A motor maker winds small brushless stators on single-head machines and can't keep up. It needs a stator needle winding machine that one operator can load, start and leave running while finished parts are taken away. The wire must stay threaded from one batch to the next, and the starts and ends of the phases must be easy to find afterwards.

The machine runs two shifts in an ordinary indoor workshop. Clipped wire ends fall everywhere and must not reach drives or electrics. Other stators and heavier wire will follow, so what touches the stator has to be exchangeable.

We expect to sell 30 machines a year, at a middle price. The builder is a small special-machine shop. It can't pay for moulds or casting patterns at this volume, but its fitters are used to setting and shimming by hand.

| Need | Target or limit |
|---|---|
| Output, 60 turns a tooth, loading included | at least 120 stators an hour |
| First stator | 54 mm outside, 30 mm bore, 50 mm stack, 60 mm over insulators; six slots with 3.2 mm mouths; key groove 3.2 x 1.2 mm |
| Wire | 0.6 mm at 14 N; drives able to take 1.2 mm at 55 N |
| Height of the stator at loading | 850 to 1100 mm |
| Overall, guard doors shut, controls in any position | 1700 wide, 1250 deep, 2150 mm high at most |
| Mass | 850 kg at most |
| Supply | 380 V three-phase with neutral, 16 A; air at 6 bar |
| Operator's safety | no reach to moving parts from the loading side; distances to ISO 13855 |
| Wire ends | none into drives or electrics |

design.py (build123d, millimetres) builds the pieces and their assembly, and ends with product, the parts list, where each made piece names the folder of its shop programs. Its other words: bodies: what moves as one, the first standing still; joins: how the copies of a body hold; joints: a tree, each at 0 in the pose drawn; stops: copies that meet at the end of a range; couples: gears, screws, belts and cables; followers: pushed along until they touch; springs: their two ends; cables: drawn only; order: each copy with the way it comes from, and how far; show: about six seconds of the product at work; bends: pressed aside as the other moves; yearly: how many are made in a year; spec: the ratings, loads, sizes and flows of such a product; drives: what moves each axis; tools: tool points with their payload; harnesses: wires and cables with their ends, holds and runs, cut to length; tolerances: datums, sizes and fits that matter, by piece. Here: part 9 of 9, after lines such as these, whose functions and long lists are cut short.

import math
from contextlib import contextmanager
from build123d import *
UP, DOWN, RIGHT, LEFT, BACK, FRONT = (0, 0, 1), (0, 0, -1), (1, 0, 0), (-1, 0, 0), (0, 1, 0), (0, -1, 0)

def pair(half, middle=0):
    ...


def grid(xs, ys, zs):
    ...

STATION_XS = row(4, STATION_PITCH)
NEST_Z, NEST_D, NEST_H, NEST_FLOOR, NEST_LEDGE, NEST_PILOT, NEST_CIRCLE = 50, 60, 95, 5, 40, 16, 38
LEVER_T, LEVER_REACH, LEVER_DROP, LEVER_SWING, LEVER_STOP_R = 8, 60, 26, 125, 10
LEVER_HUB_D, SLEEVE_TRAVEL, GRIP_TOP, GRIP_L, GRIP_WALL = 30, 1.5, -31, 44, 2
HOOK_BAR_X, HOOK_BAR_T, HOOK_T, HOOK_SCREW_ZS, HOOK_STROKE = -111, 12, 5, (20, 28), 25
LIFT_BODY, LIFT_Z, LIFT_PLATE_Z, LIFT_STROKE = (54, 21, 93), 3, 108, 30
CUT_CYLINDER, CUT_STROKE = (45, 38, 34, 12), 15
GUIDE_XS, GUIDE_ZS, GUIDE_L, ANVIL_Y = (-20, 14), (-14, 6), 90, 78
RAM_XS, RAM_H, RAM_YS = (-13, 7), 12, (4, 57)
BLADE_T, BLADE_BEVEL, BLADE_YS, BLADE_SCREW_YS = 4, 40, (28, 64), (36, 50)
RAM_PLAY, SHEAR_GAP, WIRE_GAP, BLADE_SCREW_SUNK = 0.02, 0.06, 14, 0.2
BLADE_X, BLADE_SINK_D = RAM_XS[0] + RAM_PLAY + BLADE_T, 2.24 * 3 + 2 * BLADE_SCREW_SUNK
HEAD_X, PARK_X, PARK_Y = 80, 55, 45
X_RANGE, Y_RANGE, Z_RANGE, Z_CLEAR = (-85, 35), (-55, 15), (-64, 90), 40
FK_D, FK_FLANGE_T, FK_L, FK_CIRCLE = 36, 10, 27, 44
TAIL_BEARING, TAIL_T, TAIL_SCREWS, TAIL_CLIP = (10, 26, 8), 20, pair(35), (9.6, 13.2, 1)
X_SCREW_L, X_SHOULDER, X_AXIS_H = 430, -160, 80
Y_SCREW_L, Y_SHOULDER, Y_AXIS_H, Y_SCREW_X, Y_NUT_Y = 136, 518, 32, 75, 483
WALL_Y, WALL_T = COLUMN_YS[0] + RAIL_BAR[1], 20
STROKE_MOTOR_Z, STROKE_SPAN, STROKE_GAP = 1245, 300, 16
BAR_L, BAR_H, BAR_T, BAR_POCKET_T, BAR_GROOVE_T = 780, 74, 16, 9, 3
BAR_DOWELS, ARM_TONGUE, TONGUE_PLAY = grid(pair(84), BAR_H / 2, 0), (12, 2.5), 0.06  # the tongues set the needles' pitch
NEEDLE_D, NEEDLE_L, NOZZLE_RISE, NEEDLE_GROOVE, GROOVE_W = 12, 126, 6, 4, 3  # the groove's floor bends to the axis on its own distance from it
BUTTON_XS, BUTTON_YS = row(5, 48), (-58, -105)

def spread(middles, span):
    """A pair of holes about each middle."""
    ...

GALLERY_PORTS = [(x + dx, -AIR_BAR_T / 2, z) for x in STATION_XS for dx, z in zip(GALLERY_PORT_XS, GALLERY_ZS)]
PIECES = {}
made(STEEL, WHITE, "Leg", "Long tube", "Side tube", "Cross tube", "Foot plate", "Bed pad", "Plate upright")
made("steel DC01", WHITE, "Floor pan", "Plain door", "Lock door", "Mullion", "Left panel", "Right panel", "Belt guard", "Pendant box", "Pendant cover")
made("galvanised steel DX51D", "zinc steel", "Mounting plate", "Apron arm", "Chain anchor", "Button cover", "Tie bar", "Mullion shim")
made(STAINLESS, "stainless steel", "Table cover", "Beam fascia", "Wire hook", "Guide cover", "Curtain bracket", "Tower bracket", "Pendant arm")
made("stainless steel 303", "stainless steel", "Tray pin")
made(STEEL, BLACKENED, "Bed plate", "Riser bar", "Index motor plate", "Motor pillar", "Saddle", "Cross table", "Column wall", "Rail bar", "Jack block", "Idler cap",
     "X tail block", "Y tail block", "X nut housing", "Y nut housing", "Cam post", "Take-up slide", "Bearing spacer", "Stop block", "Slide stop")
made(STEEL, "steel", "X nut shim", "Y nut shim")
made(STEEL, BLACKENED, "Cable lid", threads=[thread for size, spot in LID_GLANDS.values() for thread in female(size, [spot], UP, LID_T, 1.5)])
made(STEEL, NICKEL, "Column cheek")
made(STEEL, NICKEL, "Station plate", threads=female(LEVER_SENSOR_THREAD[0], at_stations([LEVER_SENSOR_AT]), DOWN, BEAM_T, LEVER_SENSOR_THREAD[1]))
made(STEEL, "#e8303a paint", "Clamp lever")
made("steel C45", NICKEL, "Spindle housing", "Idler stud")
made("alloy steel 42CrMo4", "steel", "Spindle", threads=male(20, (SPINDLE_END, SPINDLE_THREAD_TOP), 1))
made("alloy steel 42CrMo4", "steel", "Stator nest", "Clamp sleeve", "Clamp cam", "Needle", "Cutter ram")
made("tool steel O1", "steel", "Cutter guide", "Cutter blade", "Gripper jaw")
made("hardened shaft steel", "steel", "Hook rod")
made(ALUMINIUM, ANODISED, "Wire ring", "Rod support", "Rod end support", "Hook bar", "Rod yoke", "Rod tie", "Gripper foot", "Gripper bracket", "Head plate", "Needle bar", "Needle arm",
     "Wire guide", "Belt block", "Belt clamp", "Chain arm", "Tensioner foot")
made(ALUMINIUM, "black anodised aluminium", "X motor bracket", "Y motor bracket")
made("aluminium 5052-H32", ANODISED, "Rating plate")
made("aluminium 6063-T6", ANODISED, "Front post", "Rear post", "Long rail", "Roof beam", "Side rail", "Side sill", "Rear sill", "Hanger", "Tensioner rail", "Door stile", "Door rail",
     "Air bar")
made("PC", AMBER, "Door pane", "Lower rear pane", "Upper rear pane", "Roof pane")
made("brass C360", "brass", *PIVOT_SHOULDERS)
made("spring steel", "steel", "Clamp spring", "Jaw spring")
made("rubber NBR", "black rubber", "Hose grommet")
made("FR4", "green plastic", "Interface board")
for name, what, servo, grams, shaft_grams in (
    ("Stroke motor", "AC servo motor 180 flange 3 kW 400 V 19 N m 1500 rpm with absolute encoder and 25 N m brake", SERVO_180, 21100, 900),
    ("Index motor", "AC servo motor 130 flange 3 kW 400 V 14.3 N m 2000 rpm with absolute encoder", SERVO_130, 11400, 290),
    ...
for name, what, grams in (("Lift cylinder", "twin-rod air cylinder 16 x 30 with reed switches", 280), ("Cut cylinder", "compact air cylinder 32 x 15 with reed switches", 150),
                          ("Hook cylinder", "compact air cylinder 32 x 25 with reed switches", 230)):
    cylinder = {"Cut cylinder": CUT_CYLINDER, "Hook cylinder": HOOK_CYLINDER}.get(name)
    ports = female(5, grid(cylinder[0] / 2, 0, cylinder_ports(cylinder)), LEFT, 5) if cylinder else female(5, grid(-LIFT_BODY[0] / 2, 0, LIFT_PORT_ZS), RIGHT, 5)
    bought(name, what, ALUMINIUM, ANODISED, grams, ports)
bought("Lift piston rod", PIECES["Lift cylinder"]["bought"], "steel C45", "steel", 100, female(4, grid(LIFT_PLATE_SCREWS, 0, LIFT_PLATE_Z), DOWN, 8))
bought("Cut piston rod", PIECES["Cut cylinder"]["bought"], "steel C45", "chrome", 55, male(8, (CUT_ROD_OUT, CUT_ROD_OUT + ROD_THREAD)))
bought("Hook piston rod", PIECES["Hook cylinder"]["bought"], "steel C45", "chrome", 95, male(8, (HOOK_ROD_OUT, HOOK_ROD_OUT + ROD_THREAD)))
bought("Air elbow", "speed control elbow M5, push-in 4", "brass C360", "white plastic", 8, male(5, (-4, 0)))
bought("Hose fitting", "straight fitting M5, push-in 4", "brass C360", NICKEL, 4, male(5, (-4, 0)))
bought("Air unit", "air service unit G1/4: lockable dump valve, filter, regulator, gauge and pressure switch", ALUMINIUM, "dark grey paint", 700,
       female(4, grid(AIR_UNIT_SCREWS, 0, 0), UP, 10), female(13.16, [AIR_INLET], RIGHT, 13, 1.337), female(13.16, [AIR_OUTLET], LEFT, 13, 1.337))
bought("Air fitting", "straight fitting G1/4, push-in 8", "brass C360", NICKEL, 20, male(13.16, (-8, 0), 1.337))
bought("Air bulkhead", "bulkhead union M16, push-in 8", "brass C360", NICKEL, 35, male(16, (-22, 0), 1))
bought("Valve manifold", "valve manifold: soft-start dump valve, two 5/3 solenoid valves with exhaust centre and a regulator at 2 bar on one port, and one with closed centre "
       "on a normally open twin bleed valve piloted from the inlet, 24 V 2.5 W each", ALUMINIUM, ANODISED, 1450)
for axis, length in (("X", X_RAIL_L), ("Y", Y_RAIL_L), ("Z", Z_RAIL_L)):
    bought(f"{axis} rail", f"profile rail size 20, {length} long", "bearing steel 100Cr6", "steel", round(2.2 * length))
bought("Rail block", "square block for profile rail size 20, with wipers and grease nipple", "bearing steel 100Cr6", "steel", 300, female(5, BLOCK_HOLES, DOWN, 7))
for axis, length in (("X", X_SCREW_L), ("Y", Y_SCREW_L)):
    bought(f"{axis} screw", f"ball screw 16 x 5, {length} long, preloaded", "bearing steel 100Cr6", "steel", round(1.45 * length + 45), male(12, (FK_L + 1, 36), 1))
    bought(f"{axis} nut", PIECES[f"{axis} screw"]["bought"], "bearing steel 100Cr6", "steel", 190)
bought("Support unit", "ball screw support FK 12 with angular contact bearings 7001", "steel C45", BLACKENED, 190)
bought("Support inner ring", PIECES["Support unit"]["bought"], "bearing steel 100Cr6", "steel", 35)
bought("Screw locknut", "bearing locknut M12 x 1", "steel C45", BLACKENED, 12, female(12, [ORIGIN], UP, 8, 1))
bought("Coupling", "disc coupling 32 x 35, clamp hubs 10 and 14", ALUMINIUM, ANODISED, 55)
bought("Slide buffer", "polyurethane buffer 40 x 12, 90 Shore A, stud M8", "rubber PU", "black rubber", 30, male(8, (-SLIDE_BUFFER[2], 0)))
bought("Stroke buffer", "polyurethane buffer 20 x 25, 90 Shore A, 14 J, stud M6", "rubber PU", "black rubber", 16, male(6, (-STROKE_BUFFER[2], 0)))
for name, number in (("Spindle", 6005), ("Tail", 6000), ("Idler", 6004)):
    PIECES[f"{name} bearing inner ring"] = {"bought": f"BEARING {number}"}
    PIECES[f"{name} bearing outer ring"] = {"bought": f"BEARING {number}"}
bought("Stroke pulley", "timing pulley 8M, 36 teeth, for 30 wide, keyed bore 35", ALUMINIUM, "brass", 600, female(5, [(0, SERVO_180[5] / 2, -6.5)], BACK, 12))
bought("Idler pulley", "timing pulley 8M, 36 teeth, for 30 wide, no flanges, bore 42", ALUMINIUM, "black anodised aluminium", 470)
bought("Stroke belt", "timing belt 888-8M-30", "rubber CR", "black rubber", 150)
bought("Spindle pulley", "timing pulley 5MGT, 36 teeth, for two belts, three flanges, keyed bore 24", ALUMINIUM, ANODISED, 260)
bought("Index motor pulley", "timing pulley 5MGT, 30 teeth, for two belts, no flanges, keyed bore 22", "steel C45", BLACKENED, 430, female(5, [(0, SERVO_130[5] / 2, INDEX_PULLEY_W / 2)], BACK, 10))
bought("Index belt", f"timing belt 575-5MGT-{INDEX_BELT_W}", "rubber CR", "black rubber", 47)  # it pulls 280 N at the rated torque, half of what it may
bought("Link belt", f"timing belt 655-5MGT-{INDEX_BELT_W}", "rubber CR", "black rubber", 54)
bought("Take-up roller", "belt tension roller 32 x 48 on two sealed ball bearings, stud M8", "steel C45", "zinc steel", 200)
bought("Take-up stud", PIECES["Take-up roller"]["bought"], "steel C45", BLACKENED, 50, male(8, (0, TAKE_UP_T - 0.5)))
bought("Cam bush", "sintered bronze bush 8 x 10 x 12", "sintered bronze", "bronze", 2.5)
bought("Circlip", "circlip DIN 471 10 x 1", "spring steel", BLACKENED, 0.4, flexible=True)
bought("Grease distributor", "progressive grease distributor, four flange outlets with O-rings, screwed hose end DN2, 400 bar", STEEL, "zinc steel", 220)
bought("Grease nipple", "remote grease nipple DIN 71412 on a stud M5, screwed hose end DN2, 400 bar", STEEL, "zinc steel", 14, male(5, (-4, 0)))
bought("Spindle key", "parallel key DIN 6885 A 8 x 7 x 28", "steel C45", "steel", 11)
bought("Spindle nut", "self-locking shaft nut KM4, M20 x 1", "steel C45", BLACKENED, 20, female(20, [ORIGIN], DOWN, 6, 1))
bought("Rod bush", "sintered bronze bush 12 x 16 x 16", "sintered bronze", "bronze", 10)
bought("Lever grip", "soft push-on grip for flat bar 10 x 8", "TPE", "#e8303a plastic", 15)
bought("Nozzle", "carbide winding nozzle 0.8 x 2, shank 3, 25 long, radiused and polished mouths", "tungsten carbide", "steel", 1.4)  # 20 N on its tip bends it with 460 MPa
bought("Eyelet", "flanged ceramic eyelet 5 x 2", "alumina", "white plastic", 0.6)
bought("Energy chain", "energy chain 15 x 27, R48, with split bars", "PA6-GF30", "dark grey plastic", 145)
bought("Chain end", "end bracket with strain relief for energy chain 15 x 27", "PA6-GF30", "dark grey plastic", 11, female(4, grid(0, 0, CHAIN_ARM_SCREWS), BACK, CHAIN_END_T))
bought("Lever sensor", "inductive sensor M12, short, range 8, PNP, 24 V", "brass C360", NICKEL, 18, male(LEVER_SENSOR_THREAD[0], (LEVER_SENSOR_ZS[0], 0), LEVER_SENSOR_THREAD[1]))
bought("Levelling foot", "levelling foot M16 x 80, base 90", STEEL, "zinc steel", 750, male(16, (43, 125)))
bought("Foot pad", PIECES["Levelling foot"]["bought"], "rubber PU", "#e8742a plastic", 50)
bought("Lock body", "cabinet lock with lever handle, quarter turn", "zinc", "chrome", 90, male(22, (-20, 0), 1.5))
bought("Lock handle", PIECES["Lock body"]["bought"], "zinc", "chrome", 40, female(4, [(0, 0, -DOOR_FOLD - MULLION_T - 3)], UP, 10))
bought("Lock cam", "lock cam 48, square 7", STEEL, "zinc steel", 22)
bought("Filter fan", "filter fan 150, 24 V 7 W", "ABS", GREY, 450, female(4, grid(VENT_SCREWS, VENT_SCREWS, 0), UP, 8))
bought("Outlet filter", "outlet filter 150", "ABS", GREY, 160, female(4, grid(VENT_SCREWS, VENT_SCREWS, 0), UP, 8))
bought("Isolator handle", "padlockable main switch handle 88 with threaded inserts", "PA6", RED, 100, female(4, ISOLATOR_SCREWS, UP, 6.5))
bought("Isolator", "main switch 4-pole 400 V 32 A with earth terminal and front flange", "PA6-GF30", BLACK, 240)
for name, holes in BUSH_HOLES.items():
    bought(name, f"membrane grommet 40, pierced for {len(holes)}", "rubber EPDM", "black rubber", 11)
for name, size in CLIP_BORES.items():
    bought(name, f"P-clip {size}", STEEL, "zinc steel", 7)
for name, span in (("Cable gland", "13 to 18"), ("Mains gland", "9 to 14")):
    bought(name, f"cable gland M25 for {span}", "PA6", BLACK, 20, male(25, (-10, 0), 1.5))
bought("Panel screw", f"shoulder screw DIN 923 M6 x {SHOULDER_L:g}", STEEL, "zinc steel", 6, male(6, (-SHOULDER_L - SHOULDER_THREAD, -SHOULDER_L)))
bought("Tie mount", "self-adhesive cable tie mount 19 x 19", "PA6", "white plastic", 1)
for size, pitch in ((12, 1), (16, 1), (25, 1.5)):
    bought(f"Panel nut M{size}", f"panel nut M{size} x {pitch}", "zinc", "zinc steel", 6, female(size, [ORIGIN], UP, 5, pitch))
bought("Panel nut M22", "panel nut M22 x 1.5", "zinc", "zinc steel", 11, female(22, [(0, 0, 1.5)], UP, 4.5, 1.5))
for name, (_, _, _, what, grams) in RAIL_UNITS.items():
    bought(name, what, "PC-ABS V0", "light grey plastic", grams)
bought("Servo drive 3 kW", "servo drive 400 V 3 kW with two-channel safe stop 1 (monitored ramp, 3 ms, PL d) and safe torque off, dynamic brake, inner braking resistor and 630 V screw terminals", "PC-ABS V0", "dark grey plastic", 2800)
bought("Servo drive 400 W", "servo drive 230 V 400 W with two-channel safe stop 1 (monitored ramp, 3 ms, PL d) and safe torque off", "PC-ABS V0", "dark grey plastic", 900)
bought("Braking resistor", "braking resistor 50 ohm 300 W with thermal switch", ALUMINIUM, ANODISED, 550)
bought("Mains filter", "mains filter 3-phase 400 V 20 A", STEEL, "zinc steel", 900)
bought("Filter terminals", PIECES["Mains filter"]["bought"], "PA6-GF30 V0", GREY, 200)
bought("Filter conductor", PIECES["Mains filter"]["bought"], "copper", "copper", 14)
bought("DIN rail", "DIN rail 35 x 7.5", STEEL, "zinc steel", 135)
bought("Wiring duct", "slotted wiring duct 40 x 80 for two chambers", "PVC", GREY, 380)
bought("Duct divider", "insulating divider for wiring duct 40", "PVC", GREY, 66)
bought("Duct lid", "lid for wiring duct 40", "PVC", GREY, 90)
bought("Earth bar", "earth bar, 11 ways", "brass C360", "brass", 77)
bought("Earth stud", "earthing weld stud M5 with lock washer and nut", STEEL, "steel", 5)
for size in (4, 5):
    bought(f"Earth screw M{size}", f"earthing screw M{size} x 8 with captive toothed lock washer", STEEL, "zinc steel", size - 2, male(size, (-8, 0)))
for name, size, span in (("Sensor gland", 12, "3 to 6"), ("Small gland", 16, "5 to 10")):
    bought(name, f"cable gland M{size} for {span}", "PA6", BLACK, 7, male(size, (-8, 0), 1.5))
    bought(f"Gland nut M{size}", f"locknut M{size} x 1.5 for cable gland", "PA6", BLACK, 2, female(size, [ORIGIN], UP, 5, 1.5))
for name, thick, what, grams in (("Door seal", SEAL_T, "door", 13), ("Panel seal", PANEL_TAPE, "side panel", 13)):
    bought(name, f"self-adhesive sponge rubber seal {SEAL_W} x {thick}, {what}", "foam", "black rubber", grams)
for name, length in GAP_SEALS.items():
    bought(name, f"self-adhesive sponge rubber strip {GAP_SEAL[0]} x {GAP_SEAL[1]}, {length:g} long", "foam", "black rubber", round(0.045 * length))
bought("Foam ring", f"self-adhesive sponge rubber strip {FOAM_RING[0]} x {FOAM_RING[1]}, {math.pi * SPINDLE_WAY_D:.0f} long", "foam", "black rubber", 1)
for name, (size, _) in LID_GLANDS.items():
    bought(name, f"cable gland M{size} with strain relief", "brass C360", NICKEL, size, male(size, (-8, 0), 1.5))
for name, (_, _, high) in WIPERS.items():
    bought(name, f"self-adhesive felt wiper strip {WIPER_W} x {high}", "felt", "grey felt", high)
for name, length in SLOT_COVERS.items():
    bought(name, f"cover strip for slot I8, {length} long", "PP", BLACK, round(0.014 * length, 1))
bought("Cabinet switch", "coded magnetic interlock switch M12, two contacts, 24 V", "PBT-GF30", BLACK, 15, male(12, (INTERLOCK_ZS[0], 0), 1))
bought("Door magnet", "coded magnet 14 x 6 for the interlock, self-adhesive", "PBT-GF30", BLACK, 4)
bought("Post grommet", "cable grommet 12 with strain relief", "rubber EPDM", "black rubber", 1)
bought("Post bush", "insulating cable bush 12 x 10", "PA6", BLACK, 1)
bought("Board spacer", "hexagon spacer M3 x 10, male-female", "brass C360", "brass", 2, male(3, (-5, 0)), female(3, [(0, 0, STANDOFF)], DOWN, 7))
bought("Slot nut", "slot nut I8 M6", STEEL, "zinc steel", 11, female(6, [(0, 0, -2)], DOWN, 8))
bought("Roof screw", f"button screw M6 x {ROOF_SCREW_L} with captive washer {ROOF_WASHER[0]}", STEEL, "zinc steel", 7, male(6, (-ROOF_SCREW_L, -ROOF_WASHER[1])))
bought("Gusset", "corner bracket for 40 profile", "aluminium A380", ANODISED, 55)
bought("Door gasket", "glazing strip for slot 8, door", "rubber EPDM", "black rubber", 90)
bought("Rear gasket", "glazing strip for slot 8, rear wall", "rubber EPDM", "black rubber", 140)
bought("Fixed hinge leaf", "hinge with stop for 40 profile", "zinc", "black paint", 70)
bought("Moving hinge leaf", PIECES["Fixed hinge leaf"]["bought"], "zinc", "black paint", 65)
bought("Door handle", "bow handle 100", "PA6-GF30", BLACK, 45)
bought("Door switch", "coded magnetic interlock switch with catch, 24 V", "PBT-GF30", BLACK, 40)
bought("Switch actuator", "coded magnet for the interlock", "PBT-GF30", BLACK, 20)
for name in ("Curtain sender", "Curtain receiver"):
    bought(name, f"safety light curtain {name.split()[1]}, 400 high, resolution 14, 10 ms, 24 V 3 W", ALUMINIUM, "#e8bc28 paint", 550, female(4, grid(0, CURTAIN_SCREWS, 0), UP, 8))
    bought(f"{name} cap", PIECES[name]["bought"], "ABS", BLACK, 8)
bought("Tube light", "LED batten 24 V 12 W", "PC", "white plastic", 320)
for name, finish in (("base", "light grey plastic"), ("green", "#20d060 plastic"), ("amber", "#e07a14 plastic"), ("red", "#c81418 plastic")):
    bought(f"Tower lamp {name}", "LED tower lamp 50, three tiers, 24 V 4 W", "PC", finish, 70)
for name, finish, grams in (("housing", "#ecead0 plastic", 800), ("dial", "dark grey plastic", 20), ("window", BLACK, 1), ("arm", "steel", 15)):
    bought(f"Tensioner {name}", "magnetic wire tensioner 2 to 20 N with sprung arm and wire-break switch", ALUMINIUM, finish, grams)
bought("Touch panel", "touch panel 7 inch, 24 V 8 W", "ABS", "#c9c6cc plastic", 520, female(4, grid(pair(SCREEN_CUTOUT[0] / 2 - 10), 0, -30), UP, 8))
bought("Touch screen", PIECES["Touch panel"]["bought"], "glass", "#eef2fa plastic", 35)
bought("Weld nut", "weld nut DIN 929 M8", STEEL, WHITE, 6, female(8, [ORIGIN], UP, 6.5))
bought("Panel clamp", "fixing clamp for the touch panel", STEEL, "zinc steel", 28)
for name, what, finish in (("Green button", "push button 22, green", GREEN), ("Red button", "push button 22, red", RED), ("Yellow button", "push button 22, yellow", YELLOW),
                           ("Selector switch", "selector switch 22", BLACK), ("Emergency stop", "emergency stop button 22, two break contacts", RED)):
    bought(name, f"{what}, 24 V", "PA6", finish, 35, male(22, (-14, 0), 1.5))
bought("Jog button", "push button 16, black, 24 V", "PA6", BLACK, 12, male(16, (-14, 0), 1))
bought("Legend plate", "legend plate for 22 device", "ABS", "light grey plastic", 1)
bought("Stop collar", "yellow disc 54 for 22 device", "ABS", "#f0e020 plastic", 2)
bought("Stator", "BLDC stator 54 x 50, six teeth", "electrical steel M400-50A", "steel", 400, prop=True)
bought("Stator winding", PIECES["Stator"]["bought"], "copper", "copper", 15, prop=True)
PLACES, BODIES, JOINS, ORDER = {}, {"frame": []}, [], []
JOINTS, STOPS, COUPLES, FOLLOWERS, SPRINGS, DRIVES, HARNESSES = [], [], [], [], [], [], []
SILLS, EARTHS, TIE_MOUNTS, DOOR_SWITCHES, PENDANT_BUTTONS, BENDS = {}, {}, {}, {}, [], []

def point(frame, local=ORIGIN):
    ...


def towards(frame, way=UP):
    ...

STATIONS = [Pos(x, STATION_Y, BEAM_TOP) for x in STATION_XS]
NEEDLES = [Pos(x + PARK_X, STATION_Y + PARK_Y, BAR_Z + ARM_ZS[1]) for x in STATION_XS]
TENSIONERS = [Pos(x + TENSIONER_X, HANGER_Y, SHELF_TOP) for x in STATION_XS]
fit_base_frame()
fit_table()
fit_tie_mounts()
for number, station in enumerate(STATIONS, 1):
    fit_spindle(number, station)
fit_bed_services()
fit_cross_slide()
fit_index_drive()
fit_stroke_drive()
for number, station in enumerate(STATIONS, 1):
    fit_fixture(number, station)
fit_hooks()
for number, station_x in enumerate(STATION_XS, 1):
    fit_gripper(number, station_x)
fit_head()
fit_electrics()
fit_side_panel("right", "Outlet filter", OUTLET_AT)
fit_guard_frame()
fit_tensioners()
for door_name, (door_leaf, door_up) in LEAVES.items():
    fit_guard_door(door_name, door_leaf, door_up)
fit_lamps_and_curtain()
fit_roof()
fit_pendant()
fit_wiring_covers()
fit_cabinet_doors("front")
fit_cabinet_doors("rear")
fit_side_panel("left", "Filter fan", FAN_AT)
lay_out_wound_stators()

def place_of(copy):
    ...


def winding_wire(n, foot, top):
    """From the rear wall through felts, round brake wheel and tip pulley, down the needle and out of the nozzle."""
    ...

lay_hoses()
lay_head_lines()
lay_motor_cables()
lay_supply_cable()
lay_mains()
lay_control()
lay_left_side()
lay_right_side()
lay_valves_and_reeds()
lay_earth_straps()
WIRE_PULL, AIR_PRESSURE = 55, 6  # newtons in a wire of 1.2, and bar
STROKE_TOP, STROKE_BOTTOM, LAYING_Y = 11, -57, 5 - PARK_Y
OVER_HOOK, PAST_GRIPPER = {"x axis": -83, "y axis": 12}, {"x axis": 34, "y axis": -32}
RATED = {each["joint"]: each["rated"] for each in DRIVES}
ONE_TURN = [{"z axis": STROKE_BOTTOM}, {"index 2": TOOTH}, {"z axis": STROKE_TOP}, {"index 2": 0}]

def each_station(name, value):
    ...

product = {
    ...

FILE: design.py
    "pieces": PIECES,
    "bodies": BODIES,
    "joins": JOINS,
    "joints": JOINTS,
    "stops": STOPS,
    "couples": COUPLES,
    "followers": FOLLOWERS,
    "springs": SPRINGS,
    "bends": BENDS,
    "drives": DRIVES,
    "tools": [{"on": f"Needle-{n}", "at": point(top, (0, 0, NOZZLE_RISE - NEEDLE_L)), "payload_kg": WIRE_PULL / 10} for n, top in enumerate(NEEDLES, 1)]
    + [{"on": f"Stator nest-{n}", "at": point(station, (0, 0, NEST_Z + NEST_LEDGE)), "payload_kg": 5} for n, station in enumerate(STATIONS, 1)],
    "tolerances": {
        "Needle bar": {"general": "ISO 2768-mK",
                       "features": [{"at": wall, "place": 0.05} for wall in grid(spread(STATION_XS, ARM_TONGUE[0]), BAR_H / 2, -BAR_GROOVE_T / 2)]},
        "Needle arm": {"general": "ISO 2768-mK",
                       "features": [{"at": wall, "place": 0.01} for wall in grid(pair((ARM_TONGUE[0] - TONGUE_PLAY) / 2), ARM_TONGUE[1] / 2, BAR_H / 2)]},
        "Cutter guide": {"general": "ISO 2768-fH",
                         "features": [{"at": wall, "place": 0.01} for wall in (*grid(RAM_XS, BLADE_YS[0], 0), (BLADE_X + SHEAR_GAP, (ANVIL_Y + GUIDE_L) / 2, 0))]},
        "Cutter ram": {"general": "ISO 2768-fH",
                       "features": [{"at": wall, "place": 0.01} for wall in (*grid((RAM_XS[0] + RAM_PLAY, RAM_XS[1] - RAM_PLAY), BLADE_YS[0] / 2, 0), (BLADE_X, sum(BLADE_SCREW_YS) / 2, 0))]},
        **{f"{axis} {piece}": {"general": "ISO 2768-mK", "datums": [(0, -height, z)], "features": [{"at": (0, 0, z), "size": "H7", "position": 0.04}]}
           for axis, height in (("X", X_AXIS_H), ("Y", Y_AXIS_H)) for piece, z in (("motor bracket", (FK_FLANGE_T + FK_L) / 2), ("tail block", -TAIL_BEARING[2] / 2))},
        "together": [["Column wall", "Column cheek"], ["Head plate", "Needle bar"], ["Bed plate", "Station plate"], ["Saddle", "Y nut housing"], ["Cross table", "X nut housing"]],
    },
    "harnesses": HARNESSES,
    # Supplies
    #   380 V 3 ~ N PE, fused 16 A on site: 5 x 2.5 through the right panel, main switch, filter, two contactors in series, a C10 for each 3 kW drive (1.5)
    #   230 V: L1 and N through a C6 behind the contactors for the 400 W drives, and a C6 ahead of them for the power supply (0.75)
    #   24 V, 10 A for loads of 6.4 A: power supply to the terminal strip (2.5), whose six ways are fused at 4 A (0.5); the interface board fuses loads at 2 A (0.25),
    #     sensors at 1.5 A (0.14), the valves at 1 A, and dump valve and bleed valve at 0.5 A each
    #   earth: bar to 0 V, drives, filter, power supply, frame, bed and right panel; straps to the cabinet doors and left panel (2.5), head (4) and pendant (0.75)
    #   air, 6 bar: service unit, bulkhead, soft-start dump valve, 5/3 valves with exhaust centre for lifts and hooks, and with closed centre and bleed valve for the cutters
    # Loads
    #   stroke motor and brake: first 3 kW drive, 6 x 1.5 and 4 x 0.14 in the spiral loom; braking resistor: that drive, 2 x 1.5
    #   index motor: second 3 kW drive, 4 x 1.5 and 4 x 0.14; X and Y motors: 400 W drives, 4 x 0.75 and 4 x 0.14; Cat6 from the controller from drive to drive
    #   valves, tower lamp, tube light and fan: outputs of the interface board, which a 40-way ribbon joins to the controller
    #   reed switches, lever sensors, wire-break switches, pressure switch and buttons: inputs of the interface board
    #   two stop buttons and the resistor's thermal switch: first safety relay, which vents all cylinders, starts the drives' safe stop, takes the torque off and drops the contactors
    #   light curtain, four guard doors and two rear doors in series: second safety relay, which does the same but leaves the contactors in and the grippers shut
    #     curtain 10, relay 15, drive 3 and its monitored ramp 46: all axes stand 74 ms after a trip from full speed, which asks for 148 of the 155 mm between curtain and wire rings
    #   reset button: both relays wait for it, the first through the contactors' mirror contacts
    #   touch panel: 24 V and RS-485, twisted pairs in the pendant's cable; outside the cabinet all lines are multicore cables, spliced where they branch
    "cables": [winding_wire(n, foot, top) for n, (foot, top) in enumerate(zip(TENSIONERS, NEEDLES), 1)],
    "order": ORDER,
    "show": [
        {"move": {"z axis": Z_CLEAR}, "seconds": 0.4},
        {"move": {"x axis": -PARK_X, "y axis": LAYING_Y}, "seconds": 0.6},
        {"move": {"z axis": STROKE_TOP}, "seconds": 0.2},
        *[{"move": move, "seconds": 0.25} for move in ONE_TURN],
        {"move": {"y axis": LAYING_Y - 0.6}, "seconds": 0.1},
        *[{"move": move, "seconds": 0.25} for move in ONE_TURN],
        {"move": {"z axis": Z_CLEAR, "hooks": HOOK_STROKE}, "seconds": 0.4},
        {"move": OVER_HOOK, "seconds": 0.4},
        {"move": {"z axis": 15}, "seconds": 0.2},
        {"move": {"z axis": Z_CLEAR, "hooks": 0}, "seconds": 0.4},
        {"move": PAST_GRIPPER, "seconds": 0.6},
        {"move": {"z axis": LIFT_STROKE + 6, **each_station("lift", LIFT_STROKE)}, "seconds": 0.4},
        {"move": each_station("cut", CUT_STROKE), "seconds": 0.3},
        {"move": {"y axis": 0}, "seconds": 0.3},
        {"move": {"x axis": 0, "z axis": 0, **each_station("lift", 0)}, "seconds": 0.4},
        {"move": each_station("lever", LEVER_SWING), "seconds": 0.8},
    ],
    "spec": {
        "size": [1510, 1015, 1935],
        "grams": 720000,
        "volts": 380,
        "watts": 7000,
        "work": [*[{"drive": axis, "by": "motor", "out": axis, "travel": high - low, "newtons": 4 * WIRE_PULL, "rated": RATED[axis]}
                   for axis, (low, high) in (("x axis", X_RANGE), ("y axis", Y_RANGE), ("z axis", Z_RANGE))],
                 {"drive": "cut 1", "by": "fluid", "out": "cut 1", "travel": CUT_STROKE, "newtons": 250, "rated": RATED["cut 1"]},
                 {"drive": "lever 1", "by": "hand", "out": "sleeve 1", "travel": SLEEVE_TRAVEL, "newtons": 375}],
        "loads": [{"on": "Needle-1", "newtons": WIRE_PULL, "way": FRONT, "at": point(NEEDLES[0], (0, 0, NOZZLE_RISE - NEEDLE_L))},
                  {"joint": "index 2", "newton_metres": RATED["index 2"]}, {"in": "Air bar-1", "bar": AIR_PRESSURE}],
        "flows": [{"of": "air", "bar": AIR_PRESSURE, "in": point(place_of(first)), "out": point(place_of(last)), "bore": bore}
                  for first, last, bore in (("Air fitting-1", "Air fitting-2", 5), (f"Hose fitting-{len(GALLERY_PORTS) + 1}", "Hose fitting-1", 2))],
        "mates": [["Column wall-1", "servo 180 input"], ["Index motor plate-1", "servo 130 input"], ["X motor bracket-1", "servo 60 input"],
                  ["Stroke motor case-1", "servo 180", [HEAD_X, WALL_Y + WALL_T, STROKE_MOTOR_Z], FRONT],
                  ["X motor bracket-1", "FK 12 mount"], ["X nut housing-1", "nut housing 16"], ["Z rail-1", "rail 20"], ["Rail bar-1", "rail bed 20"],
                  ["Head plate-1", "square block 20 table"], ["Spindle housing-1", "housing seat 6005"], ["Spindle-1", "shaft seat 6005"], ["Spindle-1", "KM 4 thread"],
                  ["Pendant box-1", "22 hole", point(place_of("Pendant box-1"), (BUTTON_XS[1], BUTTON_YS[0], 0)), towards(place_of("Pendant box-1"))], ["Air unit-1", "G1/4 port"]],
    },
}
